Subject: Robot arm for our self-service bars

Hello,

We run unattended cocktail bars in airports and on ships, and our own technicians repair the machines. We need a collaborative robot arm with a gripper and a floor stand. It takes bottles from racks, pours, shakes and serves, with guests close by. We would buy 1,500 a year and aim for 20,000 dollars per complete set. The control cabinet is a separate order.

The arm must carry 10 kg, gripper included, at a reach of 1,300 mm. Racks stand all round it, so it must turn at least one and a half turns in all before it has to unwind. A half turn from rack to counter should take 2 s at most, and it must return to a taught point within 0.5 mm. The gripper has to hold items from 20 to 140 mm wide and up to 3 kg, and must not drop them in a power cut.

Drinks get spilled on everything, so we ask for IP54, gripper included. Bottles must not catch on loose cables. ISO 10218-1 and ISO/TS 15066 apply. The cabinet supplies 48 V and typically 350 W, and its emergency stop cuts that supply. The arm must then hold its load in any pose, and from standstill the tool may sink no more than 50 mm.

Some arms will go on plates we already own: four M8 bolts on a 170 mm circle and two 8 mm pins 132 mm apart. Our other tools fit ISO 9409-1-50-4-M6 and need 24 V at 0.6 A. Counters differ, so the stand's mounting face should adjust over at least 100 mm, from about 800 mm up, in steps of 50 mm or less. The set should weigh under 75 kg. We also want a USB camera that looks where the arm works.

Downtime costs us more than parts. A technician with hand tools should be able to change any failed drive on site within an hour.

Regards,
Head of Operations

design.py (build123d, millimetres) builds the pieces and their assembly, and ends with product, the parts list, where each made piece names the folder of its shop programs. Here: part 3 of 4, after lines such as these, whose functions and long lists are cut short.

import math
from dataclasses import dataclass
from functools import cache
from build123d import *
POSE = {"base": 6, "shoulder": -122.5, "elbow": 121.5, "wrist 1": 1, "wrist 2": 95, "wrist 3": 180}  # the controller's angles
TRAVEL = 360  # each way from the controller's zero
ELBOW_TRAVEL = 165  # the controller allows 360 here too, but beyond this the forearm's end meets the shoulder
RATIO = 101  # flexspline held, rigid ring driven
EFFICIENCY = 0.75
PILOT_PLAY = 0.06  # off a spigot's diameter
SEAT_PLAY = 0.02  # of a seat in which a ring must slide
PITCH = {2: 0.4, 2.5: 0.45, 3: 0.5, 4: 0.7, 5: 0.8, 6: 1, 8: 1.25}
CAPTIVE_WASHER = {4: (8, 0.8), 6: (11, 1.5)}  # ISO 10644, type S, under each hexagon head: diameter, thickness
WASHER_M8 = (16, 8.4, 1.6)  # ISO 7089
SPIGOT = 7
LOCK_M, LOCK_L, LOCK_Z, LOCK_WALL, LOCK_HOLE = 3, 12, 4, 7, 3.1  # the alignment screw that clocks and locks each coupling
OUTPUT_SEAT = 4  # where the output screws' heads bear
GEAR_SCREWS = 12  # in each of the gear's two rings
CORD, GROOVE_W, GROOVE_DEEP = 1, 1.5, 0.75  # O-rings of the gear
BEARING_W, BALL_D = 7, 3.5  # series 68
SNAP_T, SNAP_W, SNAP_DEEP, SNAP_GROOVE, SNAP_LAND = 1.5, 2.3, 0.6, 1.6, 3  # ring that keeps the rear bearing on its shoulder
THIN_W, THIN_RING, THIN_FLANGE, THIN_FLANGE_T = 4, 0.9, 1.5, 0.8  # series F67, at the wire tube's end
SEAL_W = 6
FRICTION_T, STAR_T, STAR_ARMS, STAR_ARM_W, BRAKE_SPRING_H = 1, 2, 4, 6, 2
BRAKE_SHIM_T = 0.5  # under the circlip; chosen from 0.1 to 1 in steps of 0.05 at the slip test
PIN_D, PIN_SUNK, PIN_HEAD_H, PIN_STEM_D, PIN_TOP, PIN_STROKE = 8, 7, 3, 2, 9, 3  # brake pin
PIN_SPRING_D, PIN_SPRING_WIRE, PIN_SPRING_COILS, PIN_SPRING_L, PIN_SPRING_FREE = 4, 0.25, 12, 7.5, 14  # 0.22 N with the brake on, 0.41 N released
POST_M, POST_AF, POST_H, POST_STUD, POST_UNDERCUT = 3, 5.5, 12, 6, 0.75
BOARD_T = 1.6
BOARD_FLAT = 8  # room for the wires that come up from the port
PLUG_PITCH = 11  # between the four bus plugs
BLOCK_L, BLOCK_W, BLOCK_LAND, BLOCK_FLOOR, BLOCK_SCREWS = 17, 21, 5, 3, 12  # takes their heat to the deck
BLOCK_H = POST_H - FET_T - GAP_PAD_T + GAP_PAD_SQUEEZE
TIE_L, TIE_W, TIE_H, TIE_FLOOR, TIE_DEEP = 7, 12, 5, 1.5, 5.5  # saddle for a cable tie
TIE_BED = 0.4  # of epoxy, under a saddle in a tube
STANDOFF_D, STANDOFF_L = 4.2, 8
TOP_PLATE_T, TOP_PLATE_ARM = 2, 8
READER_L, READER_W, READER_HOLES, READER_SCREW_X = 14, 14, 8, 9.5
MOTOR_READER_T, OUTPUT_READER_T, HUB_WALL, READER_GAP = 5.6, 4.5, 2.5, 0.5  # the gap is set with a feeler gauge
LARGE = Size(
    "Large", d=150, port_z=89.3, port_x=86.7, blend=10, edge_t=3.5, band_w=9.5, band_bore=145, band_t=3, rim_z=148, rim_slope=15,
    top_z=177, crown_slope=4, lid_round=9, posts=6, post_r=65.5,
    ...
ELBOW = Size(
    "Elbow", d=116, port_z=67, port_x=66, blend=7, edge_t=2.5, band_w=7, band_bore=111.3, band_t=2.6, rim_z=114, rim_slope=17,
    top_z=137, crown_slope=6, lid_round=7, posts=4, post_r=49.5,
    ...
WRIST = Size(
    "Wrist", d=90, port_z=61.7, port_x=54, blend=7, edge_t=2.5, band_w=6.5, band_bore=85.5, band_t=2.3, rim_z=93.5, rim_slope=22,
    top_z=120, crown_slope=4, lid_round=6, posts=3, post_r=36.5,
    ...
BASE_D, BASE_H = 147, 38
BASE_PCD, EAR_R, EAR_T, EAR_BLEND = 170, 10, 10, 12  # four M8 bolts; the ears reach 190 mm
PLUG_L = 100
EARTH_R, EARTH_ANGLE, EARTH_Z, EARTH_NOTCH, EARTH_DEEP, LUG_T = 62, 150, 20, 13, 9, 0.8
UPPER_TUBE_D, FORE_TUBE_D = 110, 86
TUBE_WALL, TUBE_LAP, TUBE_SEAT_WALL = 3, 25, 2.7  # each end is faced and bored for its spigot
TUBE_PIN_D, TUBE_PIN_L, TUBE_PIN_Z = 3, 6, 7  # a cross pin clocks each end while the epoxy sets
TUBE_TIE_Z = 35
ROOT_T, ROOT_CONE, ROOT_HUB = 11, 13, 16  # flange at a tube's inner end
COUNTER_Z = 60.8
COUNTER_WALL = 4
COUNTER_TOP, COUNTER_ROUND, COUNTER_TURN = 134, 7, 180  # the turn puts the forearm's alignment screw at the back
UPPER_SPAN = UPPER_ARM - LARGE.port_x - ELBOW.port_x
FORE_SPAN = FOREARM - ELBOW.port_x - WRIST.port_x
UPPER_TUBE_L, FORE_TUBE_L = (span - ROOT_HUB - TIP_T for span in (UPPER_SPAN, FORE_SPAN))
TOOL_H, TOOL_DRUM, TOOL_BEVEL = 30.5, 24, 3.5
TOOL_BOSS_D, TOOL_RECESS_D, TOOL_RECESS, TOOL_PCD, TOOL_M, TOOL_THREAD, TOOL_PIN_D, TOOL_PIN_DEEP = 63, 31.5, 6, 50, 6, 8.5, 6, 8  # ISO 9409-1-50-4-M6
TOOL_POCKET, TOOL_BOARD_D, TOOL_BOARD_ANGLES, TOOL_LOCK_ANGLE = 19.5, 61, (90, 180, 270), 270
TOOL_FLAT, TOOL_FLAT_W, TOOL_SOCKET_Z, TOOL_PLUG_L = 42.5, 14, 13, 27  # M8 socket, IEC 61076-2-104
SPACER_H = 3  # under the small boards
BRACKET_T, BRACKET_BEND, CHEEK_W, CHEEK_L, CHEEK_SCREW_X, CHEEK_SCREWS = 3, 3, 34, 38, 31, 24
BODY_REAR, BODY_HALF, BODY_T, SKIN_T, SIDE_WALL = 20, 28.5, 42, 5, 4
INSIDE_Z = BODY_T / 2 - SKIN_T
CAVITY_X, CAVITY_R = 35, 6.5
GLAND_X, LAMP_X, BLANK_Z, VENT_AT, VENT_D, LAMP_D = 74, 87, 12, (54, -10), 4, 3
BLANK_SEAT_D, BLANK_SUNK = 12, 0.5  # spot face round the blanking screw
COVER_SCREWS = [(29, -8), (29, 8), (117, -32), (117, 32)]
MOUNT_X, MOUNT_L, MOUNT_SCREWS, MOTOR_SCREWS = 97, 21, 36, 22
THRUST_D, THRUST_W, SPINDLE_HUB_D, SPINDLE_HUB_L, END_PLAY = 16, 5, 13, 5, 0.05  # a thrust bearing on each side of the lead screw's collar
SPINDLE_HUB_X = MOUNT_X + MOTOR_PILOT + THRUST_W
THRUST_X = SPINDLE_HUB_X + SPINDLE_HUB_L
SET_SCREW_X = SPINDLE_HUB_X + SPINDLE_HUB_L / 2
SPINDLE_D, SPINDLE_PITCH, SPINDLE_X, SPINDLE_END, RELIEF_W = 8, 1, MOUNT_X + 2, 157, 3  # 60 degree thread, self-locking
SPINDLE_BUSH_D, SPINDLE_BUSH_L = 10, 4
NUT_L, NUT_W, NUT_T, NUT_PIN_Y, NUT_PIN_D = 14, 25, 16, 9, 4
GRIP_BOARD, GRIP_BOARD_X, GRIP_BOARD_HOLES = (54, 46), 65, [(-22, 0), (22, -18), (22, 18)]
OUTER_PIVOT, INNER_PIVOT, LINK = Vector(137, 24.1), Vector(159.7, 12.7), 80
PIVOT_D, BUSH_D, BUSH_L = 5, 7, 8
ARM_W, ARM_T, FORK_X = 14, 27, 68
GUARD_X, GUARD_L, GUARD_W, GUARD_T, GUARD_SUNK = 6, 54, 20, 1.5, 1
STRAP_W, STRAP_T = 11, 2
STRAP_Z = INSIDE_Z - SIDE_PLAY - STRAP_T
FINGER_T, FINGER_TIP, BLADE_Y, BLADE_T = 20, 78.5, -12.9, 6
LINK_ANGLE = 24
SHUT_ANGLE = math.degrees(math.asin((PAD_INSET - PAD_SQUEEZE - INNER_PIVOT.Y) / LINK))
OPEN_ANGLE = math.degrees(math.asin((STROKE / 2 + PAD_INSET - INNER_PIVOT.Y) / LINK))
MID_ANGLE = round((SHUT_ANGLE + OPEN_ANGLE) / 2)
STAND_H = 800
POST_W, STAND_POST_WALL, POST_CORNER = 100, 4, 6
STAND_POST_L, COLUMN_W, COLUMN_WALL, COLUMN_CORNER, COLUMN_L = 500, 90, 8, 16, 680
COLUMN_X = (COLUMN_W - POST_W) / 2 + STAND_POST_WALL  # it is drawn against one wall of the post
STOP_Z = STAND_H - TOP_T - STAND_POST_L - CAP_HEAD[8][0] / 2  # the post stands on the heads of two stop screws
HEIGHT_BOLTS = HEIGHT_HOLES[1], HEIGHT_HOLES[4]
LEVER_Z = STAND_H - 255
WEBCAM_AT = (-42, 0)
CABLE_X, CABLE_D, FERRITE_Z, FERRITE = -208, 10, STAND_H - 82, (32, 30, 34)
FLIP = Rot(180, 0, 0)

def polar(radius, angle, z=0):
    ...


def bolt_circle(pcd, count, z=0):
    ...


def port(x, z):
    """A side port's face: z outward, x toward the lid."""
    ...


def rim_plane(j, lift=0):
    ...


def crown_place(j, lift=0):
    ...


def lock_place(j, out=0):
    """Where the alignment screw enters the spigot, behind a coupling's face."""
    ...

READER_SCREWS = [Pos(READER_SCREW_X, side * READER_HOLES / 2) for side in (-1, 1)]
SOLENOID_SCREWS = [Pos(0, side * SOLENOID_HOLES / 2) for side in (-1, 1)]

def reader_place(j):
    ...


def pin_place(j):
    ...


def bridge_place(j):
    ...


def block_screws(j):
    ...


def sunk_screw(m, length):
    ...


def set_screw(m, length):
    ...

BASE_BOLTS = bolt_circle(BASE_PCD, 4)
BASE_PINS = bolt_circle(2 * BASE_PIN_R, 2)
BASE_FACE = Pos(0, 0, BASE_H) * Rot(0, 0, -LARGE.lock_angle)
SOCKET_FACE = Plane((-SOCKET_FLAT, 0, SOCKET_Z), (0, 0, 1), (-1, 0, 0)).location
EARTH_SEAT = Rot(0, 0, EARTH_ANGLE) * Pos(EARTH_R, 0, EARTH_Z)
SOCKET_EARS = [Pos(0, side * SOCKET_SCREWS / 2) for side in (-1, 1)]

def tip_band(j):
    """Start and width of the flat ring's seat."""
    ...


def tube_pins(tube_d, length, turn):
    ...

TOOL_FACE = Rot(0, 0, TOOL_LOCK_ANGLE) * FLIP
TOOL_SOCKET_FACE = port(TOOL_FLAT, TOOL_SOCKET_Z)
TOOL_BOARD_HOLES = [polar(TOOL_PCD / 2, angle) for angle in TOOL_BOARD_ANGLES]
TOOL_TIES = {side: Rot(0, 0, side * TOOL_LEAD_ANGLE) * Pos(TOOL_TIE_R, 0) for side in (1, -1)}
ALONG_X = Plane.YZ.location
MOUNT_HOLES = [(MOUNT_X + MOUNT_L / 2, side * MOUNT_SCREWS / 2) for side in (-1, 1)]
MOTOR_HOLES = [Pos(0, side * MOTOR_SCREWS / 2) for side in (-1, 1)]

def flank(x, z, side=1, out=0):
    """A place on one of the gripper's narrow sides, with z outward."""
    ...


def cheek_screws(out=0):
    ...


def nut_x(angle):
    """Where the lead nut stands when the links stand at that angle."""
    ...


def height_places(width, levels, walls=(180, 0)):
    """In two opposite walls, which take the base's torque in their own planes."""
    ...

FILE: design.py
@cache
def make_set_screw_m2_5x3():
    return set_screw(2.5, 3)


@cache
def make_set_screw_m3x4():
    return set_screw(3, 4)


@cache
def make_sunk_screw_m4x12():
    return sunk_screw(4, 12)


# ================================================================ where the copies stand, what holds them, and their order
PLACES, BODIES, JOINS = {}, {"stand": []}, []
JOINTS, DRIVES, COUPLES, FOLLOWERS, STOPS, SPRINGS, LOOPS, ORDER = [], [], [], [], [], [], [], []
UP, DOWN, AHEAD, BEHIND, LEFT, RIGHT = (0, 0, 1), (0, 0, -1), (1, 0, 0), (-1, 0, 0), (0, 1, 0), (0, -1, 0)


def point(frame, *at):
    return [round(v, 3) for v in (frame * Pos(*at)).position]


def way(frame, direction=UP):
    return [round(v, 6) for v in (frame * Pos(direction)).position - frame.position]


def copies(piece, body, places):
    """Stands copies of a piece on a body, and gives their names."""
    first = len(PLACES.setdefault(piece, [])) + 1
    PLACES[piece] += places
    names = [f"{piece}-{first + k}" for k in range(len(places))]
    BODIES.setdefault(body, []).extend(names)
    return names


def one(piece, body, place, held_by=None, join=None):
    name = copies(piece, body, [place])[0]
    if join:
        JOINS.append([name, held_by, join])
    return name


def put(names, frame, direction=UP, travel=200):
    return {"put": [names] if isinstance(names, str) else names, "from": way(frame, direction), "travel": travel}


def group(name, first, *more):
    return {"group": name, "steps": [{"put": [first]}, *more]}


def hinge(name, on, moves, frame, direction=UP, **more):
    JOINTS.append({"name": name, "type": "hinge", "on": on, "moves": moves, "at": point(frame, 0, 0, 0), "axis": way(frame, direction), **more})


def slide(name, on, moves, frame, direction, travel):
    JOINTS.append({"name": name, "type": "slide", "on": on, "moves": moves, "at": point(frame, 0, 0, 0), "axis": way(frame, direction), "range": travel})


# Each joint's housing (AT) and output flange (OUT). Base and shoulder stand on their flanges; the others on their ports.
BASE = Pos(0, 0, STAND_H)
AT, OUT = {}, {}
LARGE_PORT, ELBOW_PORT, WRIST_PORT = (port(j.port_x, j.port_z) for j in (LARGE, ELBOW, WRIST))
OUT["base"] = BASE * BASE_FACE
AT["base"] = BASE * Pos(0, 0, BASE_H) * Rot(0, 0, POSE["base"] - 90)
OUT["shoulder"] = AT["base"] * LARGE_PORT
AT["shoulder"] = OUT["shoulder"] * Rot(0, 0, POSE["shoulder"] + 90)
UPPER_ROOT = AT["shoulder"] * LARGE_PORT
UPPER_TIP = UPPER_ROOT * Pos(0, 0, UPPER_SPAN) * FLIP
AT["elbow"] = UPPER_TIP * ELBOW_PORT.inverse()
OUT["elbow"] = AT["elbow"] * Rot(0, 0, POSE["elbow"] - 180)
COUNTERPART = OUT["elbow"] * FLIP
FORE_ROOT = COUNTERPART * port(ELBOW.port_x, COUNTER_Z)
FORE_TIP = FORE_ROOT * Pos(0, 0, FORE_SPAN) * FLIP
AT["wrist 1"] = FORE_TIP * WRIST_PORT.inverse()
OUT["wrist 1"] = AT["wrist 1"] * Rot(0, 0, -90 - POSE["wrist 1"])
AT["wrist 2"] = OUT["wrist 1"] * WRIST_PORT.inverse()
OUT["wrist 2"] = AT["wrist 2"] * Rot(0, 0, -POSE["wrist 2"])
AT["wrist 3"] = OUT["wrist 2"] * WRIST_PORT.inverse()
TOOL = AT["wrist 3"] * Rot(0, 0, -POSE["wrist 3"]) * FLIP
OUT["wrist 3"] = TOOL * TOOL_FACE
TOOL_BOARD = TOOL * Pos(0, 0, TOOL_POCKET - SPACER_H) * FLIP
WEBCAM = AT["base"] * crown_place(LARGE) * Rot(0, 0, 90) * Pos(*WEBCAM_AT)
HAND = TOOL * Plane((0, 0, TOOL_H), UP, BEHIND).location

# size, body of the housing, body of the flange, sense of the axis along the joint's z
AXES = {
    "base": (LARGE, "shoulder link", "stand", UP),
    "shoulder": (LARGE, "upper arm", "shoulder link", UP),
    "elbow": (ELBOW, "upper arm", "forearm", UP),
    "wrist 1": (WRIST, "forearm", "wrist link 1", DOWN),
    "wrist 2": (WRIST, "wrist link 1", "wrist link 2", DOWN),
    "wrist 3": (WRIST, "wrist link 2", "tool", DOWN),
}
ON_FLANGE = ("base", "shoulder")
# N m without end (the gear's limit, or the motor's torque x 101 x 0.75 if that is less), the controller's peak in N m, degrees a second
RATING = {LARGE: (281, 330, 120), ELBOW: (128, 150, 180), WRIST: (37, 56, 180)}
FITTED, TUBE_TIES = {axis: {} for axis in AXES}, {}


def tie_mount(part, key, body, place):
    saddle, screw = one("Tie mount", body, place), one("Button screw M3x6", body, place * Pos(0, 0, TIE_FLOOR))
    part[key] = saddle, place, screw
    return put(saddle, place, UP, 20), put(screw, place, UP, 20)


def build_joint(axis):
    """One complete joint but for its lid and the rings over its gap, built aside."""
    j, fixed, output, sense = AXES[axis]
    at, out, part = AT[axis], OUT[axis], FITTED[axis]
    spinning, star_body, pin_body, plunger_body = (f"{axis} {body}" for body in ("rotor", "brake star", "brake pin", "plunger"))

    def sized(kind, body, z=0, held_by=None, join=None, key=None):
        part[key or kind] = one(f"{j.name} {kind}", body, (out if body == output else at) * Pos(0, 0, z), part.get(held_by), join)
        return part[key or kind]

    def posts(height, z):
        return copies(f"Hex post M3x{height}", fixed, [at * Pos(p) for p in bolt_circle(2 * j.post_r, j.posts, z)])

    # from the output's side
    first = sized("housing", fixed)
    shaft = sized("motor shaft", spinning)
    front = [
        put([sized("bearing outer ring", fixed, j.rear_z, "housing", "press"), sized("bearing inner ring", spinning, j.rear_z, "motor shaft", "press")], at, DOWN),
        put(sized("snap ring", fixed, j.rear_z - SNAP_T, "housing", "snap"), at, DOWN),
        put([sized("stator", fixed, 0, "housing", "glue"), sized("windings", fixed, j.shoulder_z), one(f"{j.name} windings", fixed, at * Pos(0, 0, j.stack_z) * FLIP)], at, DOWN),
        group(f"{axis} shaft", shaft,
              put(sized("rotor hub", spinning, 0, "motor shaft", "glue"), at, DOWN),
              put(sized("rotor", spinning, 0, "rotor hub", "glue"), at, DOWN)),
        put(f"@{axis} shaft", at, DOWN),
        group(f"{axis} adapter", sized("adapter plate", fixed),
              put(sized("lip seal", fixed, j.seal_z, "adapter plate", "press"), at, DOWN, 20),
              put(sized("adapter O-ring", fixed, j.adapter_z + GROOVE_DEEP / 2), at, DOWN, 20)),
        put(f"@{axis} adapter", at, DOWN),
        put([sized("flexspline", fixed), sized("crossed roller outer ring", fixed), sized("crossed roller inner ring", output), sized("circular spline", output),
             sized("wave generator", spinning, 0, "motor shaft", "press")], at, DOWN),
        put(copies(f"Cap screw M{j.gear_m}x{j.gear_screw_l}", fixed, [at * Pos(p) * FLIP for p in bolt_circle(j.gear_pcd, GEAR_SCREWS, j.race_z)]), at, DOWN),
        group(f"{axis} flange", sized("output flange", output),
              put(sized("wire tube", output, 0, "output flange", "glue"), at),
              put(one(f"{j.name} wire guide", output, out * Pos(0, 0, -SPIGOT) * FLIP, part["wire tube"], "glue"), at, DOWN, 20),
              put(sized("wire guide", output, j.tube_end, "wire tube", "glue"), at, UP, 20),
              put([sized("preload washer", output, j.floor_z), sized("flange O-ring", output, j.spline_z - GROOVE_DEEP / 2)], at)),
        put([sized("bearing outer ring", output, j.front_z), sized("bearing inner ring", spinning, j.front_z, "motor shaft", "press")], at, DOWN),
        put(f"@{axis} flange", at, DOWN),
        put(copies(f"Cap screw M{j.gear_m}x{j.output_screw_l}", output, [out * Pos(p) * FLIP for p in bolt_circle(j.spline_pcd, GEAR_SCREWS, OUTPUT_SEAT)]), at, DOWN),
        *(tie_mount(part, "flange tie", output, out * Pos(j.flange_tie_x, 0, -SPIGOT) * FLIP) if output != "tool" else ()),
    ]

    # from the lid's side
    pin_at, solenoid_at = (at * Pos(0, 0, z) * pin_place(j) for z in (j.deck_z, j.parts_z))
    reader_at, ring_at = at * Pos(0, 0, j.plate_z) * reader_place(j), at * Rot(0, 0, j.reader_angle)
    spring = one("Brake pin spring", fixed, pin_at * Pos(0, 0, -PIN_SUNK))
    pin = one("Brake pin", pin_body, pin_at)
    board = sized("drive board", fixed, j.board_z)
    solenoid = [one("Solenoid frame", fixed, solenoid_at), one("Solenoid coil", fixed, solenoid_at, board, "solder"), one("Solenoid plunger", plunger_body, solenoid_at)]
    part["motor reader"] = one("Motor encoder reader", fixed, reader_at * Pos(0, 0, -MOTOR_READER_T))
    part["output reader"] = one("Output encoder reader", fixed, reader_at * Pos(0, 0, TOP_PLATE_T))
    star_z, thin_z, standoff_at = j.tail_z + FRICTION_T, j.plate_z - THIN_FLANGE_T, at * Pos(j.top_tie_x, 0, j.plate_z)
    cooling = [] if j is WRIST else [  # a wrist's bridge loses under 1 W
        put(block := one("Heat block", fixed, at * bridge_place(j)), at),
        put(copies("Cap screw M3x8", fixed, [at * p * Pos(0, 0, BLOCK_FLOOR) for p in block_screws(j)]), at),
        put([one("Gap pad", fixed, at * bridge_place(j) * Pos(side * (BLOCK_L - BLOCK_LAND) / 2, 0, BLOCK_H), block, "glue") for side in (-1, 1)], at),
    ]
    rear = [
        put(one("Brake pin bush", fixed, pin_at, first, "press"), at),
        put(spring, at), put(pin, at),
        *cooling,
        put(sized("bearing spacer", spinning), at),
        put(sized("friction washer", spinning, j.tail_z), at),
        put(star := one(f"{j.name} brake star", star_body, at * Pos(0, 0, star_z) * Rot(0, 0, j.pin_angle + 180 / STAR_ARMS)), at),
        put(sized("friction washer", spinning, star_z + STAR_T), at),
        *(put(sized("brake wave spring", spinning, star_z + STAR_T + FRICTION_T + k * j.spring_t), at) for k in range(j.springs)),
        put(sized("brake shim", spinning, j.clip_z - BRAKE_SHIM_T), at),
        put(sized("circlip", spinning, j.clip_z, "motor shaft", "snap"), at),
        put(posts(POST_H, j.deck_z), at),
        group(f"{axis} board", board,
              put(solenoid, at, UP, 20),
              put(copies("Cap screw M2x4", fixed, [solenoid_at * p * Pos(0, 0, -BOARD_T) * FLIP for p in SOLENOID_SCREWS]), at, DOWN, 20)),
        put(f"@{axis} board", at),
        put(posts(POST_H, j.parts_z), at),
        group(f"{axis} disc", sized("motor encoder disc", spinning),
              put(one("Set screw M2.5x3", spinning, at * port((j.tail_d - PILOT_PLAY) / 2 + 3, j.hub_screw_z)), at, AHEAD, 20)),
        put(f"@{axis} disc", at),
        group(f"{axis} readers", sized("top plate", fixed, j.plate_z),
              put(one("Clinch standoff", fixed, standoff_at, part["top plate"], "press"), at, DOWN, 20),
              put([sized("tube bearing outer ring", fixed, thin_z, "top plate", "glue"), sized("tube bearing inner ring", output, thin_z)], at, DOWN, 20),
              put(part["motor reader"], at, DOWN, 20), put(part["output reader"], at, UP, 20),
              put(copies("Cap screw M2x10", fixed, [reader_at * p * Pos(0, 0, TOP_PLATE_T + OUTPUT_READER_T) for p in READER_SCREWS]), at, UP, 20)),
        put(f"@{axis} readers", at),
        put(posts(j.top_post, j.plate_z + TOP_PLATE_T), at),
        put(one(f"{j.name} output encoder ring", output, ring_at), at),
        put(one("Set screw M2.5x3", output, ring_at * port((j.tube_d - SEAT_PLAY) / 2 + 3, j.ring_set_z)), ring_at, AHEAD, 10),  # 0.1 N m, on the tube's thin wall
        *tie_mount(part, "top tie", fixed, standoff_at * Pos(0, 0, STANDOFF_L)),
    ]
    ORDER.append(group(f"{axis} joint", first, *front, *rear))

    on, moves = (output, fixed) if axis in ON_FLANGE else (fixed, output)
    travel = ELBOW_TRAVEL if axis == "elbow" else TRAVEL
    hinge(axis, on, moves, at * Pos(0, 0, j.port_z), sense, range=[-travel - POSE[axis], travel - POSE[axis]])
    hinge(f"{axis} motor", fixed, spinning, at, sense)
    # Slip test, before the board goes on: the stack is degreased, run in for twenty turns, and turned with a torque gauge against the raised pin. The shim is changed
    # until the joint would slip at 375 to 425 N m (large), 172 to 202 (elbow) or 40 to 56 (wrist); one step of it is 5 to 8 %. As drawn, at a friction of 0.15: 400, 187 and 48.
    # That is under the gears' repeated peak, and even with an oil film (0.10) no less than the full load's 247, 113 and 18 N m.
    hinge(f"{axis} brake slip", spinning, star_body, at, holds_by=[part["friction washer"], star])
    slide(f"{axis} solenoid", fixed, plunger_body, solenoid_at, UP, [0, PIN_STROKE])
    slide(f"{axis} brake", fixed, pin_body, pin_at, UP, [0, PIN_STROKE])
    FOLLOWERS.append({"joint": f"{axis} brake", "between": [pin, solenoid[2]], "toward": 1})
    rated, peak, speed = RATING[j]
    DRIVES.append({"joint": axis, "by": [part["stator"], part["rotor"]], "rated": rated, "peak": peak, "speed": speed, "brake": True})
    COUPLES.append({"follows": f"{axis} motor", "drive": axis, "ratio": -RATIO if axis in ON_FLANGE else RATIO,
                    "between": [part["wave generator"], part["flexspline" if axis in ON_FLANGE else "circular spline"]], "unit": True})
    STOPS.extend({"joint": f"{axis} solenoid", "at": end, "between": [solenoid[2], solenoid[0]]} for end in (0, PIN_STROKE))
    SPRINGS.append({"copy": spring, "from": [fixed, point(pin_at, 0, 0, -PIN_SUNK)], "to": [pin_body, point(pin_at, 0, 0, PIN_SPRING_L - PIN_SUNK)]})


def ring_screws(kind, j, body, frame, length, seat):
    return copies(f"{kind} screw M{j.ring_m}x{length}", body, [frame * Pos(p) for p in bolt_circle(j.ring_pcd, j.ring_n, seat)])


def coupling_screws(j, body, face):
    """They are started in the neighbour, and stand out until the flange has gone over their heads."""
    # Class 10.9, tightened crosswise in two stages: M4 to 3 N m (3.75 kN, 150 MPa under the washer), M6 to 8 N m (6.7 kN, 150 MPa).
    # At a friction of 0.15 a coupling then holds 790, 280 and 165 N m, against the joints' 330, 150 and 56.
    return put(ring_screws("Hex", j, body, face, j.ring_screw_l, j.flange_t), face, UP, 30)


def output_screws(axis):
    j, _, output, _ = AXES[axis]
    return coupling_screws(j, output, OUT[axis])


def alignment_screw(j, body, face):
    seat = face * lock_place(j, LOCK_WALL)
    return put(one(f"Cap screw M{LOCK_M}x{LOCK_L}", body, seat), seat, UP, 25)


def twisted(name, frame, direction, angle):
    return {**put(name, frame, direction, 40), "turn": {"at": point(frame, 0, 0, 0), "axis": way(frame), "angle": angle}}


def over_gap(piece, body, place, seat=None):
    """A slide ring is opened and laid round the gap; a rubber ring waits beside it, is stretched over, and grips its seat."""
    return {"put": [one(piece, body, place, seat, seat and "press")], "in_place": "opened"}


def twist_on(what, axis):
    """A keyhole coupling is twisted home and clocked by its alignment screw; a spanner then tightens the ring of screws in the open gap."""
    j, _, output, _ = AXES[axis]
    direction, angle = (UP, -j.twist) if axis in ON_FLANGE else (DOWN, j.twist)
    gap = OUT[axis] * Pos(0, 0, j.edge_t)
    ORDER.extend([twisted(f"@{what}", OUT[axis], direction, angle), alignment_screw(j, output, OUT[axis]),
                  under := over_gap(f"{j.name} slide ring", output, gap), over_gap(f"{j.name} flat ring", output, gap, *under["put"])])


def tube_band(j, body, face, seat):
    return over_gap("Wide flat ring" if j is ELBOW else f"{j.name} flat ring", body, face * Pos(0, 0, tip_band(j)[0]), seat)


def build_tube(name, body, root, inner, tip, axis, tube_d, length, turn=0):
    """A link is bonded and pinned aside, and screwed to the port before it; the next joint is twisted onto its tip."""
    outer, face, start = AXES[axis][0], root * Rot(0, 0, turn), root * Pos(0, 0, ROOT_HUB)
    shell = one(f"{name} tube", body, start)
    ends = one(f"{name} root flange", body, face, shell, "glue"), one(f"{name} tip ring", body, tip, shell, "glue")
    sole = tube_d / 2 - TUBE_WALL - TIE_BED - SEAT_PLAY
    TUBE_TIES[name] = [(one("Bonded tie mount", body, at, shell, "glue"), at) for at in (start * port(sole, z) * FLIP for z in (TUBE_TIE_Z, length - TUBE_TIE_Z))]
    ORDER.append(group(
        f"{name} link", shell,
        *(put(mount, root, direction, 80) for (mount, _), direction in zip(TUBE_TIES[name], (DOWN, UP))),
        put(ends[0], root, DOWN, 40), put(ends[1], root, UP, 40),
        *(put(one(f"Dowel {TUBE_PIN_D}x{TUBE_PIN_L}", body, start * at * FLIP, end, "press"), start * at, UP, 20) for at, end in zip(tube_pins(tube_d, length, turn), ends))))
    if inner is LARGE:
        ORDER[-1]["steps"].append(over_gap("Large flat ring", body, root, ends[0]))
        ORDER.extend([put(f"@{name} link", root, UP, 20), alignment_screw(inner, body, face),
                      put(ring_screws("Cap", inner, body, root, inner.ring_screw_l, inner.flange_t), root, UP, 50)])
    else:
        ORDER.extend([coupling_screws(inner, body, face), twisted(f"@{name} link", face, UP, -inner.twist), alignment_screw(inner, body, face), tube_band(inner, body, face, ends[0])])
    build_joint(axis)
    ORDER[-1]["steps"].append(coupling_screws(outer, body, tip))
    ORDER.extend([twisted(f"@{axis} joint", tip, DOWN, outer.twist), alignment_screw(outer, body, tip), tube_band(outer, body, tip, ends[1])])


def build_stand():
    """Its height is set before the arm goes on: the lever holds the 10 kg top while stop screws and bolts go in. So it is one body"""
    floor, under_column = Pos(0, 0, 0), Pos(COLUMN_X, 0, 0)
    foot, plate = one("Stand foot", "stand", under_column), one("Stand plate", "stand", BASE)
    post = one("Stand post", "stand", floor, plate, "weld")
    ORDER.extend([
        {"put": [foot]},
        put(one("Stand column", "stand", under_column, foot, "weld"), floor),
        group("stand top", plate, put(post, floor, DOWN), put(one("Nut M8", "stand", port(POST_W / 2, LEVER_Z), post, "weld"), floor, AHEAD)),
        put("@stand top", floor, UP, COLUMN_L),
        put(one("Clamping lever", "stand", under_column * port(COLUMN_W / 2, LEVER_Z)), floor, AHEAD),
        put(copies("Cap screw M8x12", "stand", [under_column * at for at in height_places(COLUMN_W, [STOP_Z], [180])]), floor, BEHIND),
        put(one("Stand packing", "stand", under_column * port(COLUMN_W / 2, 0)), floor, DOWN),
        *(put(copies(piece, "stand", height_places(POST_W + 2 * under, HEIGHT_BOLTS, [wall])), floor, polar(1, wall))
          for wall in (180, 0) for piece, under in (("Washer M8", 0), ("Cap screw M8x16", WASHER_M8[2]))),
        put([one("Dowel 8x20", "stand", BASE * Pos(p) * Pos(0, 0, -12), plate, "press") for p in BASE_PINS], floor),
        put(one("Base", "stand", BASE), floor),
        *(put(copies(piece, "stand", [BASE * Pos(p) * Pos(0, 0, EAR_T + under) for p in BASE_BOLTS]), floor) for piece, under in (("Washer M8", 0), ("Cap screw M8x25", WASHER_M8[2]))),
        put(one("Base socket", "stand", BASE * SOCKET_FACE), floor, BEHIND),
        put(copies("Cap screw M3x8", "stand", [BASE * SOCKET_FACE * p * Pos(0, 0, 3) for p in SOCKET_EARS]), floor, BEHIND),
        put(one("Cap screw M4x8", "stand", BASE * EARTH_SEAT * Pos(0, 0, LUG_T)), floor),
        put(one("Base plug", "stand", BASE * SOCKET_FACE, "Base socket-1", "press"), floor, BEHIND),  # pushed in and latched by the socket's lever
        put(one("Ferrite", "stand", Pos(CABLE_X, 0, FERRITE_Z) * Rot(0, 0, 20)), floor, BEHIND),
    ])


def build_arm():
    for axis in ON_FLANGE:
        ORDER.append(output_screws(axis))
        build_joint(axis)
        twist_on(f"{axis} joint", axis)
    build_tube("Upper", "upper arm", UPPER_ROOT, LARGE, UPPER_TIP, "elbow", UPPER_TUBE_D, UPPER_TUBE_L)
    ORDER.append(group("counterpart", one("Elbow counterpart", "forearm", COUNTERPART), output_screws("elbow")))
    twist_on("counterpart", "elbow")
    build_tube("Forearm", "forearm", FORE_ROOT, ELBOW, FORE_TIP, "wrist 1", FORE_TUBE_D, FORE_TUBE_L, COUNTER_TURN)
    for before, axis in (("wrist 1", "wrist 2"), ("wrist 2", "wrist 3")):
        build_joint(axis)
        ORDER[-1]["steps"].append(output_screws(before))
        twist_on(f"{axis} joint", before)
    ORDER.append(group(
        "tool flange", one("Tool flange", "tool", TOOL),
        put(one("Tool socket", "tool", TOOL * TOOL_SOCKET_FACE), TOOL, AHEAD, 30),
        *small_board("Tool board", TOOL_BOARD, TOOL_BOARD_HOLES),
        output_screws("wrist 3")))
    twist_on("tool flange", "wrist 3")


def small_board(piece, frame, holes):
    return [put(copies("Board spacer", "tool", [frame * Pos(p) * Pos(0, 0, -SPACER_H) for p in holes]), frame, UP, 50),
            put(one(piece, "tool", frame), frame, UP, 50),
            put(copies("Cap screw M2.5x8", "tool", [frame * Pos(p) * Pos(0, 0, BOARD_T) for p in holes]), frame, UP, 50)]


def close_lids():
    for axis, (j, body, _, _) in AXES.items():
        at = AT[axis]
        ORDER.extend([put(one(f"{j.name} gasket", body, at * rim_plane(j).location), at, UP, 70),
                      put(one(f"{j.name} lid", body, at), at, UP, 70),
                      put(copies("Button screw M3x6", body, [at * Pos(p) for p in bolt_circle(2 * j.post_r, j.posts, j.well_z)]), at, UP, 20)])
    ORDER.append(put(one("Webcam", "shoulder link", WEBCAM, "Large lid-1", "rests"), BASE, UP, 30))


def build_finger(side, frame):
    """A parallelogram: outer link, finger and two inner links."""
    arm, strap, tip = (f"{side} {body}" for body in ("outer link", "inner link", "finger"))
    arm_at, strap_at = (frame * Pos(pivot) * Rot(0, 0, LINK_ANGLE) for pivot in (OUTER_PIVOT, INNER_PIVOT))
    tip_at, knuckle = arm_at * Pos(LINK, 0) * Rot(0, 0, -LINK_ANGLE), strap_at * Pos(LINK, 0)
    link, finger = one("Outer link", arm, arm_at), one("Finger", tip, tip_at)

    def bushes(body, owner, places, thickness):
        return [put([one("Link bush", body, p * turn * Pos(0, 0, thickness / 2 - BUSH_L), owner, "press") for p in places], frame, direction, 20)
                for turn, direction in ((Rot(0, 0, 0), UP), (FLIP, DOWN))]

    knuckle_pin = one("Dowel 5x32", strap, knuckle * Pos(0, 0, -16))
    ORDER.append(group(
        f"{side} linkage", finger,
        *bushes(tip, finger, (tip_at, knuckle), FINGER_T),
        put(one("Finger pad", tip, tip_at * Pos(0, BLADE_Y) * Rot(90, 0, 0), finger, "glue"), frame, RIGHT, 20),
        group(arm, link, *bushes(arm, link, (arm_at,), ARM_T),
              put(one("Link guard", arm, arm_at * Pos(0, ARM_W / 2 - GUARD_SUNK) * Rot(-90, 0, 0), link, "glue"), arm_at, LEFT, 10)),
        put(f"@{arm}", arm_at, BEHIND, 40),
        put(one("Dowel 5x26", arm, tip_at * Pos(0, 0, -13), link, "press"), frame, UP, 40),
        put(knuckle_pin, frame, UP, 40),
        put(one("Knuckle spacer", strap, knuckle * Pos(0, 0, -STRAP_Z)), frame, DOWN, 20),
        put(one("Inner link", strap, strap_at * Pos(0, 0, -STRAP_Z - STRAP_T), knuckle_pin, "press"), frame, DOWN, 20),
        put([one("Knuckle spacer", strap, knuckle * Pos(0, 0, STRAP_Z) * FLIP), one("Link spacer", strap, strap_at * Pos(0, 0, -STRAP_Z))], frame, UP, 40),
        put(one("Inner link", strap, strap_at * Pos(0, 0, STRAP_Z), knuckle_pin, "press"), frame, UP, 20)))
    hinge(arm, "tool", arm, arm_at)
    hinge(strap, "tool", strap, strap_at)
    hinge(tip, arm, tip, tip_at)
    lever_pin = frame * Pos(nut_x(LINK_ANGLE), NUT_PIN_Y)
    LOOPS.extend([{"between": [arm, "lead nut"], "type": "slot", "at": point(lever_pin, 0, 0, 0), "axis": way(frame), "along": way(arm_at, polar(1, -90 - MID_ANGLE))},
                  {"between": [tip, strap], "at": point(knuckle, 0, 0, 0), "axis": way(frame)}])
    return put(f"@{side} linkage", arm_at, polar(1, 90 - MID_ANGLE), 60)


GRIP_BOARD_AT = HAND * Pos(GRIP_BOARD_X, 0, SPACER_H - INSIDE_Z)
NUT_TRAVEL = [nut_x(angle) - nut_x(LINK_ANGLE) for angle in (SHUT_ANGLE, OPEN_ANGLE)]
GRIP_SHUT, GRIP_OPEN = (round(-360 * travel / SPINDLE_PITCH) for travel in NUT_TRAVEL)


def thrust_bearing(collar):
    return [one("Thrust bearing washer", "tool", collar * Pos(0, 0, THRUST_W / 2)), one("Thrust bearing runner", "lead screw", collar)]


def pivot_washers(face):
    places = [face * Pos(OUTER_PIVOT.X, side * OUTER_PIVOT.Y, -INSIDE_Z) for side in (-1, 1)]
    return put(copies("Pivot washer", "tool", places), HAND, UP, 50)

def build_gripper():
    linkages = [build_finger("left", HAND), build_finger("right", HAND * FLIP)]
    along = lambda x: HAND * Pos(x, 0, 0) * ALONG_X
    nut_at = HAND * Pos(nut_x(LINK_ANGLE), 0, 0)
    body, mount, nut = one("Gripper body", "tool", HAND), one("Motor mount", "tool", along(MOUNT_X)), one("Lead nut", "lead nut", nut_at)
    spindle = one("Lead screw", "lead screw", along(SPINDLE_X))
    motor = [one("Gripper motor", "tool", along(MOUNT_X)), one("Gripper motor shaft", "lead screw", along(MOUNT_X))]
    ORDER.append(group(
        "gripper drive", mount,
        put(one("Lead screw bush", "tool", along(MOUNT_X + MOUNT_L - SPINDLE_BUSH_L), mount, "press"), HAND, AHEAD, 20),
        put(thrust_bearing(along(THRUST_X)), HAND, BEHIND, 30),
        group("gripper motor", spindle, put(thrust_bearing(along(SPINDLE_HUB_X) * FLIP), HAND, BEHIND, 20), put(motor, HAND, BEHIND, 20),
              put(one("Set screw M3x4", "lead screw", along(SPINDLE_X) * port(5.5, SET_SCREW_X - SPINDLE_X)), HAND, LEFT, 20)),
        put("@gripper motor", HAND, BEHIND, 70),
        put(copies("Cap screw M2.5x20", "tool", [along(MOUNT_X + MOUNT_L - 3) * p for p in MOTOR_HOLES]), HAND, AHEAD, 70),
        group("lead nut", nut, put([one("Dowel 4x26", "lead nut", nut_at * Pos(0, side * NUT_PIN_Y, -13), nut, "press") for side in (-1, 1)], HAND, UP, 30)),
        put("@lead nut", HAND, AHEAD, 50)))
    ORDER.append(group(
        "gripper", body,
        *small_board("Gripper board", GRIP_BOARD_AT, GRIP_BOARD_HOLES),
        put([one("Lead bush", "tool", HAND * flank(GLAND_X, 0)), one("Lamp lens", "tool", HAND * flank(LAMP_X, 0), body, "press"),
             one("Vent plug", "tool", HAND * flank(*VENT_AT), body, "press"),
             one("Button screw M4x6", "tool", HAND * flank(GLAND_X, BLANK_Z, out=-BLANK_SUNK))], HAND, LEFT, 20),
        put("@gripper drive", HAND, UP, 50),
        put(copies("Sunk screw M4x12", "tool", [HAND * Pos(x, y, -BODY_T / 2) * FLIP for x, y in MOUNT_HOLES]), HAND, DOWN, 20),
        pivot_washers(HAND), *linkages, pivot_washers(HAND * FLIP),
        put([one("Dowel 5x40", "tool", HAND * Pos(p.X, side * p.Y, -20), body, "press") for p in (OUTER_PIVOT, INNER_PIVOT) for side in (-1, 1)], HAND, UP, 50),
        put(one("Gripper cover", "tool", HAND * Pos(0, 0, INSIDE_Z)), HAND, UP, 20),
        put(copies("Sunk screw M4x12", "tool", [HAND * Pos(x, y, BODY_T / 2) for x, y in COVER_SCREWS + MOUNT_HOLES]), HAND, UP, 20)))
    cheeks = copies("Button screw M4x10", "tool", [HAND * p for p in cheek_screws(BRACKET_T)])
    ORDER.extend([
        put(one("Dowel 6x10", "tool", TOOL * Pos(TOOL_PCD / 2, 0, TOOL_H - TOOL_RECESS), "Tool flange-1", "press"), HAND, AHEAD, 20),
        put(one("Gripper bracket", "tool", HAND), HAND, AHEAD, 20),
        put(copies("Cap screw M6x10", "tool", [along(BRACKET_T) * Pos(p) for p in bolt_circle(TOOL_PCD, 4)]), HAND, AHEAD, 50),
        put("@gripper", HAND, AHEAD, 30), put(cheeks[:2], HAND, LEFT, 20), put(cheeks[2:], HAND, RIGHT, 20),
        put(one("Tool plug", "tool", TOOL * TOOL_SOCKET_FACE), TOOL, AHEAD, 20)])
    hinge("grip", "tool", "lead screw", along(SPINDLE_X), range=[GRIP_OPEN, GRIP_SHUT])
    slide("lead nut", "tool", "lead nut", nut_at, AHEAD, NUT_TRAVEL)
    COUPLES.append({"follows": "lead nut", "drive": "grip", "ratio": -SPINDLE_PITCH / 360, "between": [nut, spindle]})
    # Thread and guide ways run in lithium grease with MoS2. The board sets the bridge's current limit by the gap, from a table taken on a load cell, and reads the current
    # at a shunt. The full 120 N a pad takes 0.9 A at a gap of 20, 1.0 A at 80 and 0.6 A at 140; the peak of 1.9 A only opens. The screw then holds without current.
    DRIVES.append({"joint": "grip", "by": motor, "rated": 0.4, "peak": 1.2, "speed": 1800, "brake": False})


build_stand()
build_arm()
close_lids()
build_gripper()


# ================================================================ wiring, the three outer cables, and the rest
PHASES = ["U", "V", "W"]
TORQUE_CONSTANT = {LARGE: 0.19, ELBOW: 0.152, WRIST: 0.152}  # N m/A rms: 14.4 and 11.5 at the joint; 33 and 39 V between the leads at full speed
MOTOR_AMPS = {j: round(rated / (RATIO * EFFICIENCY * TORQUE_CONSTANT[j]), 1) for j, (rated, _, _) in RATING.items()}
MOTOR_ENCODER = {"+3V3": "red", "GND": "black", "ENC_A": "yellow", "ENC_B": "green", "ENC_Z": "white"}
OUTPUT_ENCODER = {"+3V3": "red", "GND": "black", "SSI_CLK": "blue", "SSI_DATA": "white"}
TOOL_PINS = {"AI2": "white", "AI3": "brown", "DI1": "green", "DI0": "yellow", "+24V": "grey", "DO1": "pink", "DO0": "blue", "GND": "red"}
GRIP_MOTOR_PINS = {"M1": "red", "M2": "black", "+3V3": "brown", "GND": "green", "ENC_A": "blue", "ENC_B": "violet"}
GRIP_AMPS, TOOL_AMPS = 1.9, 0.8
FUSED_BUS, UNFUSED_BUS = "+48V_OUT", "+48V_IN"  # behind the elbow's fuse, and before the tool board's
BUS_AMPS = {"AWG16": 12, "AWG18": 6.3, "AWG20": 4.5}
PAIRS = {1: "power", -1: "data"}
INLINE_OFF = 2.8  # from the wall to the middle of an inline pair
MICRO_FIT_AMPS = 7  # with two poles: on a board from AWG20, inline on AWG18
BASE_PAIR, ELBOW_PAIR = {"by": "XT30"}, {"by": "Micro-Fit 2", "amps": MICRO_FIT_AMPS}
# Rails: 48 V from the control cabinet, 7.3 A in usual work, 12 A without end and 25 A for 2 s, by the main cable to the base socket and on from board to board;
#   the controller plans its moves within that power. Each drive board steps it down to 12 V (gate drivers) and to 3.3 V, 0.1 A (processor, encoders).
#   The tool board makes 24 V, 0.8 A for the gripper; it can be switched off, and trips at 0.9 A. The webcam has its own 5 V USB lead.
# Each motor: three leads to J5 of its joint's board, a bridge of six MOSFETs: 19.5, 11.1 and 3.2 A rated, 23, 13 and 5 A at the peak, through plugs for 30, 15 and 10 A.
#   Hybrid polymer capacitors take the bridge's ripple on the big joints' boards, and ceramic ones on the wrists'.
# Each brake solenoid: soldered in at J8, on the 48 V through Q7 and Q8 in series. The motor first takes the star off the pin; then 12 W for 0.2 s push with 0.8 N
#   against the spring's 0.22 N, and pulses of 25 % hold it, 0.75 W.
# Encoders: the motor's to J6, the output's to J7; the output's tells which turn the motor is in, and the motor's index then gives the fine angle.
# Commands: one twisted RS-485 pair, screened in the main cable, J3 and J4, ended on the tool board.
# Gripper motor and encoder: J2 of its board. Its bridge chops up to 1.9 A into the stalled 1.8 ohm motor, which draws 0.4 A from the 24 V; running, its pulses are cut back to draw 0.8 A.
# Fuses: the cabinet trips at 12 A; F1 of the elbow's board, 6.3 A slow, guards the thinner wires beyond it; F1 of the tool board, 1.5 A, that board and its plug;
#   and its F2, 1 A fast, the tool socket, the gripper's lead and their contacts.
# Earth: the main cable's earth core goes on from the base socket to a screw of its own in the base.
# Stop: the cabinet's two-channel emergency stop cuts the 48 V. Its braking resistor, 2.2 ohm, lies on the arm's side of the cut: it is chopped in at 51 V in work,
#   and the contactors' break contacts lay it across the bus at a stop, where it takes 780 W at 41.5 V, twice what the shoulder returns lowering full load at full speed.
#   In each joint the processor opens Q7. Without the processor the 12 V shuts off under 41.5 V, and is latched off over 55 V, as when the main cable is pulled;
#   suppressor diodes on the big joints take the surge. Gate drivers and Q8 lose their supply, and the spring lifts the brake pin into the star.
# The bus is made of finished, tested leads, whose plugs pass the wire guides. Each joint, each tube and the tool flange gets its own on the bench. Their free ends are plugged
#   under the neighbour's open lid once the coupling is tight; base and counterpart have no lid, and there an inline pair reaches out of the opening.
# It is tied at both ends of each wire tube, untwisted at the controller's zero; so it twists one turn each way between the ties, and not at its plugs.
HARNESSES = []


def harness(name, length, after, start, end, points, cover=None, **contents):
    run = ["a", length, *points, "b"]
    HARNESSES.append({"name": name, "ends": {"a": start, "b": end}, "runs": [{"via": run, "cover": cover} if cover else run], **({"after": after} if after else {}), **contents})


def socket_of(board, reference, **more):
    return {"board": board, "ref": reference, **more}


def leads(copy, frame, out, row, pitch):
    return {"on": copy, "by": "lead", "at": point(frame, 0, 0, 0), "out": way(frame, out), "row": way(frame, row), "pitch": pitch}


def pin_to_pin(colours, size, amps):
    return [[net, f"a.{pin}", f"b.{pin}", f"{size} {colour}", amps] for pin, (net, colour) in enumerate(colours.items(), 1)]


def wire_joint(axis):
    j, at, part = AXES[axis][0], AT[axis], FITTED[axis]
    board, after = part["drive board"], part["top tie"][-1]
    size, pitch, arch, length = {LARGE: ("AWG12 PTFE", 3, 36, 92), ELBOW: ("AWG16 PTFE", 2.4, 26, 80), WRIST: ("AWG22 PTFE", 1.7, 24, 68)}[j]
    radius, angle = j.motor_plug
    harness(f"{axis} motor", length, after, leads(part["windings"], at * Rot(0, 0, j.lead_angle) * Pos(j.lead_r, 0, j.shoulder_z + j.coil_h), UP, RIGHT, pitch),
            socket_of(board, "J5", fitted_in_place=True),
            [*(point(at, polar(j.lead_r + 1.5, j.lead_angle, z)) for z in (j.tail_z, j.plate_z)), point(at, polar(radius, (angle + j.lead_angle) / 2, j.parts_z + arch))],
            wires=pin_to_pin(dict(zip(PHASES, ("red", "white", "black"))), size, MOTOR_AMPS[j]))
    radius, spread = j.encoder_plugs
    for kind, reference, side, z, colours in (("motor", "J6", -1, -MOTOR_READER_T / 2, MOTOR_ENCODER), ("output", "J7", 1, TOP_PLATE_T + OUTPUT_READER_T / 2, OUTPUT_ENCODER)):
        harness(f"{axis} {kind} encoder", 32, after, leads(part[f"{kind} reader"], at * reader_place(j) * Pos(READER_L, 0, j.plate_z + z), AHEAD, LEFT, 0.9),
                socket_of(board, reference), [point(at, polar(radius, j.reader_angle + side * spread / 2, j.plate_z + max(z, 1)))], wires=pin_to_pin(colours, "AWG28", 0.03))


def tie(copy, place, after, height=TIE_H + 3.5):
    return {"tie": copy, "at": point(place, 0, 0, height), "along": way(place, AHEAD), "after": after}


def bus_socket(axis, reference, **more):
    contact = {"amps": MICRO_FIT_AMPS} if AXES[axis][0] is WRIST and reference in ("J1", "J2") else {}
    return socket_of(FITTED[axis]["drive board"], reference, keyed="marked sleeves: the lead from the wire tube goes to the inner socket", **contact, **more)


def down_bore(axis, y=0):
    j, at = AXES[axis][0], AT[axis]
    return [point(at, 2, y, j.tube_end + j.tube_bore / 2.5), *(point(at, 0, y, z) for z in (j.tube_end - 5, j.tube_end / 2, 0))]


def through_joint(axis):
    """From the top plate's tie down the wire tube to the flange's tie."""
    return [tie(*FITTED[axis]["top tie"]), *down_bore(axis), tie(*FITTED[axis]["flange tie"])]


def through_tube(name):
    return [tie(mount, at * Rot(0, 0, 180), mount) for mount, at in TUBE_TIES[name]]


# A lead's tails: for power (side 1) and data (side -1), a plug and the way from it to the trunk.
def own_board(axis, **more):
    return {side: (bus_socket(axis, reference, **more), []) for side, reference in ((1, "J1"), (-1, "J3"))}


def next_board(axis, after):
    """From the plugs past the board's flat to the side port."""
    j, at = AXES[axis][0], AT[axis]
    x = j.board_r - BOARD_FLAT / 2
    return {side: (bus_socket(axis, reference, after=after),
                   [point(at, (x + j.bus_x) / 2, 1.2 * side * PLUG_PITCH, j.parts_z + 22 + j.bus_x / 5), point(at, x, 0.6 * side * PLUG_PITCH, j.plate_z)])
            for side, reference in ((1, "J2"), (-1, "J4"))}


def into_tube(tails, face, x, y):
    return {side: (plug, [*points, point(face, x, y * side, 0)]) for side, (plug, points) in tails.items()}


def inline(side, wall, plug, place, out, partner=None, **more):
    """Half of a plug pair, which is joined outside and then stowed against a wall."""
    return {"on": wall, **(plug if side > 0 else {"by": "SL 2"}), "at": point(place, 0, 0, 0), "out": way(place, out), "row": way(place, AHEAD),
            **({"mates": f"{partner}.{PAIRS[side]} b"} if partner else {}), **more}


def in_base(out, angles=(), **more):
    radius = LARGE.pilot_d / 2 - INLINE_OFF
    return {side: (inline(side, "Base-1", BASE_PAIR, BASE * Pos(radius, 0, z) * Rot(0, -90, 0), out, **more), [point(BASE, polar(radius - 4, angle, z + 1)) for angle in angles])
            for side, z in ((1, 7), (-1, 19))}


def in_counterpart(out, points, **more):
    radius = ELBOW.r - COUNTER_WALL - INLINE_OFF
    return {side: (inline(side, "Elbow counterpart-1", ELBOW_PAIR, COUNTERPART * Pos(0, side * radius, COUNTER_Z + 20), out, **more),
                   [point(COUNTERPART, x, side * y, z) for x, y, z in points]) for side in PAIRS}


def bus_wires(size, start, end):
    a, b = (2 if at.get("by") == "XT30" or at.get("board", "").startswith((LARGE.name, ELBOW.name)) else 1 for at in (start, end))  # plus is pin 2 of an XT30
    net, amps = f"{FUSED_BUS}>+48V" if start.get("board") == FITTED["elbow"]["drive board"] else "+48V", BUS_AMPS[size]
    if end.get("board") == "Tool board-1":
        net, amps = f"+48V>{UNFUSED_BUS}", 0.5
    return [[net, f"power a.{a}", f"power b.{b}", f"{size} PTFE flex red", amps], ["GND", f"power a.{3 - a}", f"power b.{3 - b}", f"{size} PTFE flex black", amps],
            *([net, f"data a.{pin}", f"data b.{pin}", f"AWG26 silicone {colour}", 0.05] for pin, net, colour in ((1, "BUS_A", "white"), (2, "BUS_B", "black")))]


# Free lengths: the trunk from tie to tie, if it has two; then the power tails and the data tails, each from its plug.
BUS_LENGTHS = {
    "base bus": (215, 45, 110, 48, 110),
    "shoulder bus": (218, 45, 100, 48, 110),
    "upper arm bus": (375, 150, 145, 150, 150),
    "elbow bus": (182, 40, 100, 42, 100),
    "forearm bus": (365, 150, 135, 150, 140),
    "wrist 1 bus": (150, 30, 75, 35, 80),
    "wrist 2 bus": (150, 30, 75, 35, 80),
    "tool bus": (30, 5, 143, 35, 10, 140),
}


def bus_lead(name, after, size, start, trunk, end):
    """The data pair is twisted from plug to plug; along the trunk it is laid up with the power pair."""
    lengths, holds, ends = iter(BUS_LENGTHS[name]), {}, {}

    def named(stop):
        if not isinstance(stop, dict):
            return stop
        holds[key := f"hold {len(holds) + 1}"] = stop
        return key

    def run(stops, twisted):
        via = [part for stop in stops[:-1] for part in ([stop, next(lengths)] if isinstance(stop, str) else [stop])] + stops[-1:]
        return {"via": via, "cover": "twisted"} if twisted else via

    trunk = [named(stop) for stop in trunk]
    runs = [run(trunk, True)] if trunk[1:] else []
    for side, pair in PAIRS.items():
        for key, (plug, stops), hold in ((f"{pair} a", start[side], trunk[0]), (f"{pair} b", end[side], trunk[-1])):
            ends[key] = plug
            runs.append(run([key, *map(named, stops), hold], side < 0))
    HARNESSES.append({"name": name, "after": after, "ends": ends, "holds": holds, "runs": runs, "wires": bus_wires(size, ends["power a"], ends["power b"])})


def wire_socket():
    ends = {"a": leads("Base socket-1", BASE * SOCKET_FACE * Pos(0, 0, -10), DOWN, LEFT, 3.2), **{f"{PAIRS[side]} b": plug for side, (plug, _) in in_base(RIGHT).items()}}
    wires = [[net, f"a.{pin}", *rest] for pin, (net, _, *rest) in enumerate(bus_wires("AWG16", ends["a"], ends["power b"]), 1)]
    HARNESSES.append({"name": "socket bus", "after": "Base socket-1", "ends": ends, "holds": {"fork": {"at": point(BASE, 0, -40, 13), "along": AHEAD}}, "wires": wires,
                      "runs": [{"via": ["a", 82, "fork"], "cover": "twisted"}, ["fork", 75, "power b"], {"via": ["fork", 75, "data b"], "cover": "twisted"}]})


def wire_bus():
    built = {axis: part["top tie"][-1] for axis, part in FITTED.items()} | {name: mounts[-1][0] for name, mounts in TUBE_TIES.items()}
    on_tool = {side: (socket_of("Tool board-1", reference), [tie("Tool board-1", TOOL_BOARD * TOOL_TIES[side], "Tool board-1", BOARD_T + high), *down_bore("wrist 3", 2 * side)[::-1]])
               for side, reference, high in ((1, "J1", 3.5), (-1, "J2", 2))}
    bus_lead("base bus", built["base"], "AWG16", own_board("base"), through_joint("base"), in_base(LEFT, [50, 95], partner="socket bus", after="@base joint"))
    bus_lead("shoulder bus", built["shoulder"], "AWG16", own_board("shoulder"), through_joint("shoulder"), next_board("base", "@shoulder joint"))
    bus_lead("upper arm bus", built["Upper"], "AWG16", into_tube(next_board("shoulder", "@Upper link"), UPPER_ROOT, 25, 4), through_tube("Upper"),
             into_tube(next_board("elbow", "@elbow joint"), UPPER_TIP, 18, -4))
    bus_lead("elbow bus", built["elbow"], "AWG18", own_board("elbow"), through_joint("elbow"), in_counterpart(DOWN, [(12, 40, 48), (38, 12, 28)], after="@counterpart"))
    bus_lead("forearm bus", built["Forearm"], "AWG18", into_tube(in_counterpart(UP, [(20, 28, 108)], partner="elbow bus", after="@Forearm link"), FORE_ROOT, 25, 4),
             through_tube("Forearm"), into_tube(next_board("wrist 1", "@wrist 1 joint"), FORE_TIP, 18, -4))
    for axis, following in (("wrist 1", "wrist 2"), ("wrist 2", "wrist 3")):
        bus_lead(f"{axis} bus", built[axis], "AWG20", own_board(axis), through_joint(axis), next_board(following, f"@{following} joint"))
    bus_lead("tool bus", "Tool board-1", "AWG20", own_board("wrist 3", after="@tool flange"), [tie(*FITTED["wrist 3"]["top tie"][:2], "@tool flange")], on_tool)


def wire_outside():
    socket, bush, plug = TOOL * TOOL_SOCKET_FACE, HAND * flank(GLAND_X, 0), BASE * SOCKET_FACE
    lug = BASE * EARTH_SEAT
    harness("earth", 60, "Cap screw M4x8-1", leads("Base socket-1", plug * Pos(6, 0, -10), DOWN, LEFT, 3.2),
            {"on": "Cap screw M4x8-1", "by": "ring M4", "at": point(lug, 0, 0, 0), "out": way(lug, BEHIND), "row": UP}, [point(BASE, -32, 8, EARTH_Z + 4)],
            wires=[["PE", "a.1", "b.1", "1.5 mm2 green-yellow"]])
    harness("tool socket", 22, "Tool board-1", leads("Tool socket-1", socket * Pos(-2, 0, -8), DOWN, LEFT, 0.8), socket_of("Tool board-1", "J3", fitted_in_place=True), [],
            wires=pin_to_pin(TOOL_PINS, "AWG28", TOOL_AMPS))
    harness("gripper lead", 175, None, {"on": "Tool socket-1", "drawn": "Tool plug-1", "by": "M8 8", "at": point(socket, 0, 0, TOOL_PLUG_L), "out": way(socket)},
            {"on": "Lead bush-1", "by": "mould", "at": point(bush, 0, 0, 8), "out": way(bush)}, [point(HAND, 0, 18, -85), point(HAND, 50, 52, -42)],
            cables=[{"kind": "8x0.08 cable black", "d": 4, "from": "a", "to": "b", "cores": [[net, str(pin), str(pin), colour, TOOL_AMPS] for pin, (net, colour) in enumerate(TOOL_PINS.items(), 1)]}])
    harness("gripper lead's cores", 32, "Lead bush-1", leads("Lead bush-1", bush * Pos(0, 0, -SIDE_WALL), DOWN, AHEAD, 0.8), socket_of("Gripper board-1", "J1", fitted_in_place=True),
            [point(HAND, GLAND_X - 8, 16, -5)], wires=pin_to_pin(TOOL_PINS, "AWG28", TOOL_AMPS))
    harness("gripper motor", 28, "@gripper drive", leads("Gripper motor-1", HAND * Pos(MOUNT_X - 50, -3, 0), BEHIND, UP, 0.9), socket_of("Gripper board-1", "J2"),
            [point(HAND, CAVITY_X + 4, -10, -5)], wires=pin_to_pin(GRIP_MOTOR_PINS, "AWG24", GRIP_AMPS)[:2] + pin_to_pin(GRIP_MOTOR_PINS, "AWG28", 0.03)[2:])
    # The webcam's lead goes on to a computer, and the main cable 6 m to the cabinet
    harness("webcam lead", 260, None, leads("Webcam-1", WEBCAM * Pos(12, 0, 18), AHEAD, LEFT, 1), {"by": "open", "body": "shoulder link", "at": point(WEBCAM, 150, 130, -60), "out": RIGHT},
            [point(WEBCAM, 95, 0, 12)], cables=[{"kind": "USB cable black", "d": 3.5, "from": "a", "to": "b", "amps": 0.2}])
    cores = [["+48V", "1", "1", "red", BUS_AMPS["AWG16"]], ["GND", "2", "2", "black", BUS_AMPS["AWG16"]], ["BUS_A", "3", "3", "white 0.5 mm2", 0.05],
             ["BUS_B", "4", "4", "brown 0.5 mm2", 0.05], ["SCREEN", "5", "5", "grey 0.5 mm2", 0], ["PE", "6", "6", "green-yellow", 0]]
    harness("main cable", 128, None, {"on": "Base socket-1", "drawn": "Base plug-1", "by": "heavy-duty 6", "at": point(plug, 0, 0, PLUG_L), "out": way(plug)},
            {"by": "open", "at": [CABLE_X, 250, CABLE_D / 2], "out": RIGHT}, ["ferrite", 870, [CABLE_X, 0, 120]],
            holds={"ferrite": {"by": "Ferrite-1", "at": [CABLE_X, 0, FERRITE_Z], "along": DOWN}},
            cables=[{"kind": "3x2.5 hybrid cable grey, with a screened twisted pair and its drain wire", "d": CABLE_D, "from": "a", "to": "b", "cores": cores}])


for joint_name in AXES:
    wire_joint(joint_name)
wire_socket()
wire_bus()
wire_outside()


# ================================================================ the list of pieces
def made(material, finish, *names, **more):
    return {name: {"folder": name.lower().replace(" ", "_"), "material": material, "finish": finish, **more} for name in names}


def bought(name, what, material, finish, grams, **more):
    return {name: {"bought": what, "material": material, "finish": finish, "grams": grams, **more}}


def thread(d, start, end, male=False, pitch=None):
    return {"male": male, "d": d, "pitch": pitch or PITCH[d], "from": list(start), "to": list(end)}


def tapped(m, places, depth):
    return [thread(m, at, at + (0, 0, depth)) for at in places]


def coupling_screw(j, grams):
    m, length = j.ring_m, j.ring_screw_l
    return bought(f"Hex screw M{m}x{length}", f"hexagon head screw M{m}x{length}, class 10.9, with captive hardened washer, 300 HV, to ISO 10644", "bolt steel 23MnB4", "zinc steel", grams,
                  threads=[thread(m, (0, 0, 0), (0, 0, CAPTIVE_WASHER[m][1] - length), True)])


HOUSING_GREY, LID_GREY, BRIGHT = "#62656a paint", "#8b9096 plastic", "aluminium"
WROUGHT = "aluminium 6061-T6"
# Housings and counterpart are A356-T6: solution treated, quenched and aged to 80 HB or more before the first cut. The grade below lacks its temper


def joint_pieces(j, gear_rating, motor_rating, bearing, thin_bearing, brake_force, grams):
    """grams: flexspline, outer ring, inner ring, circular spline, wave generator, stack, one end of the windings, rotor, ball bearing."""
    n, scale = j.name, j.tail_d / WRIST.tail_d
    gear = f"strain wave reducer, high-torque hat type with crossed roller bearing, size {j.gear}, 100 to 1, {gear_rating}"
    motor = f"frameless torque motor {j.stator_d} x {j.stack}, 48 V, {motor_rating}, {TORQUE_CONSTANT[j]} N m/A rms"
    ball_bearing = f"sealed ball bearing {bearing}-2RS, clearance C3, {j.journal_d} x {j.bearing_d} x {BEARING_W}"
    tube_bearing = f"flanged thin ball bearing F{thin_bearing}-ZZ, {j.tube_d} x {j.thin_d} x {THIN_W}"
    return {
        **made("aluminium A356", HOUSING_GREY, f"{n} housing"),
        **made("PP", LID_GREY, f"{n} lid"),
        **made("foam", "black rubber", f"{n} gasket"),
        **made("rubber NBR", "black rubber", f"{n} flat ring"),
        **made("PTFE", "#62656a plastic", f"{n} slide ring", flexible=True),
        **made("PA6", "black plastic", f"{n} wire guide"),
        **made("aluminium 7075-T6", BRIGHT, f"{n} output flange"),
        **made(WROUGHT, BRIGHT, f"{n} wire tube", f"{n} rotor hub"),
        **made("aluminium 5052-H32", BRIGHT, f"{n} top plate"),
        **made("steel C45", "steel", f"{n} adapter plate", f"{n} bearing spacer", f"{n} brake star"),
        **made("alloy steel 42CrMo4", "steel", f"{n} motor shaft"),
        **made("spring steel", "bright steel", f"{n} friction washer"),
        **made("FR4", "#1c3f7a plastic", f"{n} drive board"),
        **bought(f"{n} flexspline", gear, "alloy steel", "bright steel", grams[0]),
        **bought(f"{n} crossed roller outer ring", gear, "bearing steel", "grey steel", grams[1]),
        **bought(f"{n} crossed roller inner ring", gear, "bearing steel", "bright steel", grams[2],
                 threads=tapped(j.gear_m, bolt_circle(j.spline_pcd, GEAR_SCREWS, j.race_z), 2 * j.gear_m + 1)),
        **bought(f"{n} circular spline", gear, "alloy steel", "grey steel", grams[3]),
        **bought(f"{n} wave generator", gear, "bearing steel", "bright steel", grams[4]),
        **bought(f"{n} stator", motor, "laminated silicon steel", "steel", grams[5]),
        **bought(f"{n} windings", motor, "copper, potted", "copper", grams[6]),
        **bought(f"{n} rotor", motor, "steel ring with neodymium magnets", "nickel", grams[7]),
        **bought(f"{n} bearing outer ring", ball_bearing, "bearing steel", "steel", round(0.65 * grams[8])),
        **bought(f"{n} bearing inner ring", ball_bearing, "bearing steel", "steel", round(0.35 * grams[8])),
        **bought(f"{n} snap ring", f"bore snap ring (circlip without lugs) SB {j.bearing_d}, {SNAP_W} x {SNAP_T}", "spring steel", "blackened steel", round(j.bearing_d / 13, 1), flexible=True),
        **bought(f"{n} tube bearing outer ring", tube_bearing, "bearing steel", "steel", round(2.2 * scale, 1)),
        **bought(f"{n} tube bearing inner ring", tube_bearing, "bearing steel", "steel", round(1.1 * scale, 1)),
        **bought(f"{n} lip seal", f"rotary shaft seal {j.shaft_d} x {j.seal_d} x {SEAL_W}, type A, nbr", "rubber NBR", "black rubber", round(4 * scale)),
        f"{n} flange O-ring": {"bought": f"ORING {j.inner_o_ring}x{CORD}"},
        f"{n} adapter O-ring": {"bought": f"ORING {j.outer_o_ring}x{CORD}"},
        **bought(f"{n} preload washer", f"wave spring washer for bearing {bearing}, 50 N", "spring steel", "bright steel", round(0.6 * scale, 1), flexible=True),
        **bought(f"{n} brake shim", f"shim ring DIN 988 {j.tail_d} x {j.shim_d} x {BRAKE_SHIM_T}, thickness chosen at assembly", "spring steel", "bright steel", round(0.9 * scale**1.5, 1)),
        **bought(f"{n} brake wave spring", f"wave spring washer for {j.tail_d} mm shaft, {j.spring_t} thick, {brake_force}", "spring steel", "bright steel", round(1.5 * j.spring_t * scale**1.5, 1), flexible=True),
        **bought(f"{n} circlip", f"shaft circlip DIN 471 {j.tail_d} x {j.clip_t}", "spring steel", "blackened steel", round(1.1 * scale**2, 1), flexible=True),
        **bought(f"{n} motor encoder disc", f"reflective optical encoder disc on hub, bore {j.tail_d}, 2048 lines", "aluminium", "chrome", round(3 * scale),
                 threads=[thread(2.5, (j.reader_r, 0, j.hub_screw_z), (j.tail_d / 2, 0, j.hub_screw_z))]),
        **bought(f"{n} output encoder ring", f"magnetic encoder ring on hub, absolute 18 bit, bore {j.tube_d}", "mild steel S235", "blackened steel", round(4 * scale**2 + 3 * scale),
                 threads=[thread(2.5, (j.ring_hub_r, 0, j.ring_set_z), (j.tube_d / 2, 0, j.ring_set_z))]),
    }


SOLENOID = "push solenoid 48 V, 12 W at 10 % duty (192 ohm), cone pole, 0.8 N at its full stroke of 3 when warm, holds 1 N on 0.75 W, frame 20 x 13 x 11, with solder pins"
GRIP_MOTOR = "coreless planetary gear motor 22 mm with encoder, 35 to 1, 24 V, 300 rpm, 0.4 N m, 1.2 N m peak at 1.9 A"
PLATED = ("Button screw", "Sunk screw", "Cap screw M6", f"Cap screw M{LOCK_M}x{LOCK_L}", "Washer")  # the bright heads on the outside
THRUST_BEARING = "thrust ball bearing F8-16M, 8 x 16 x 5"
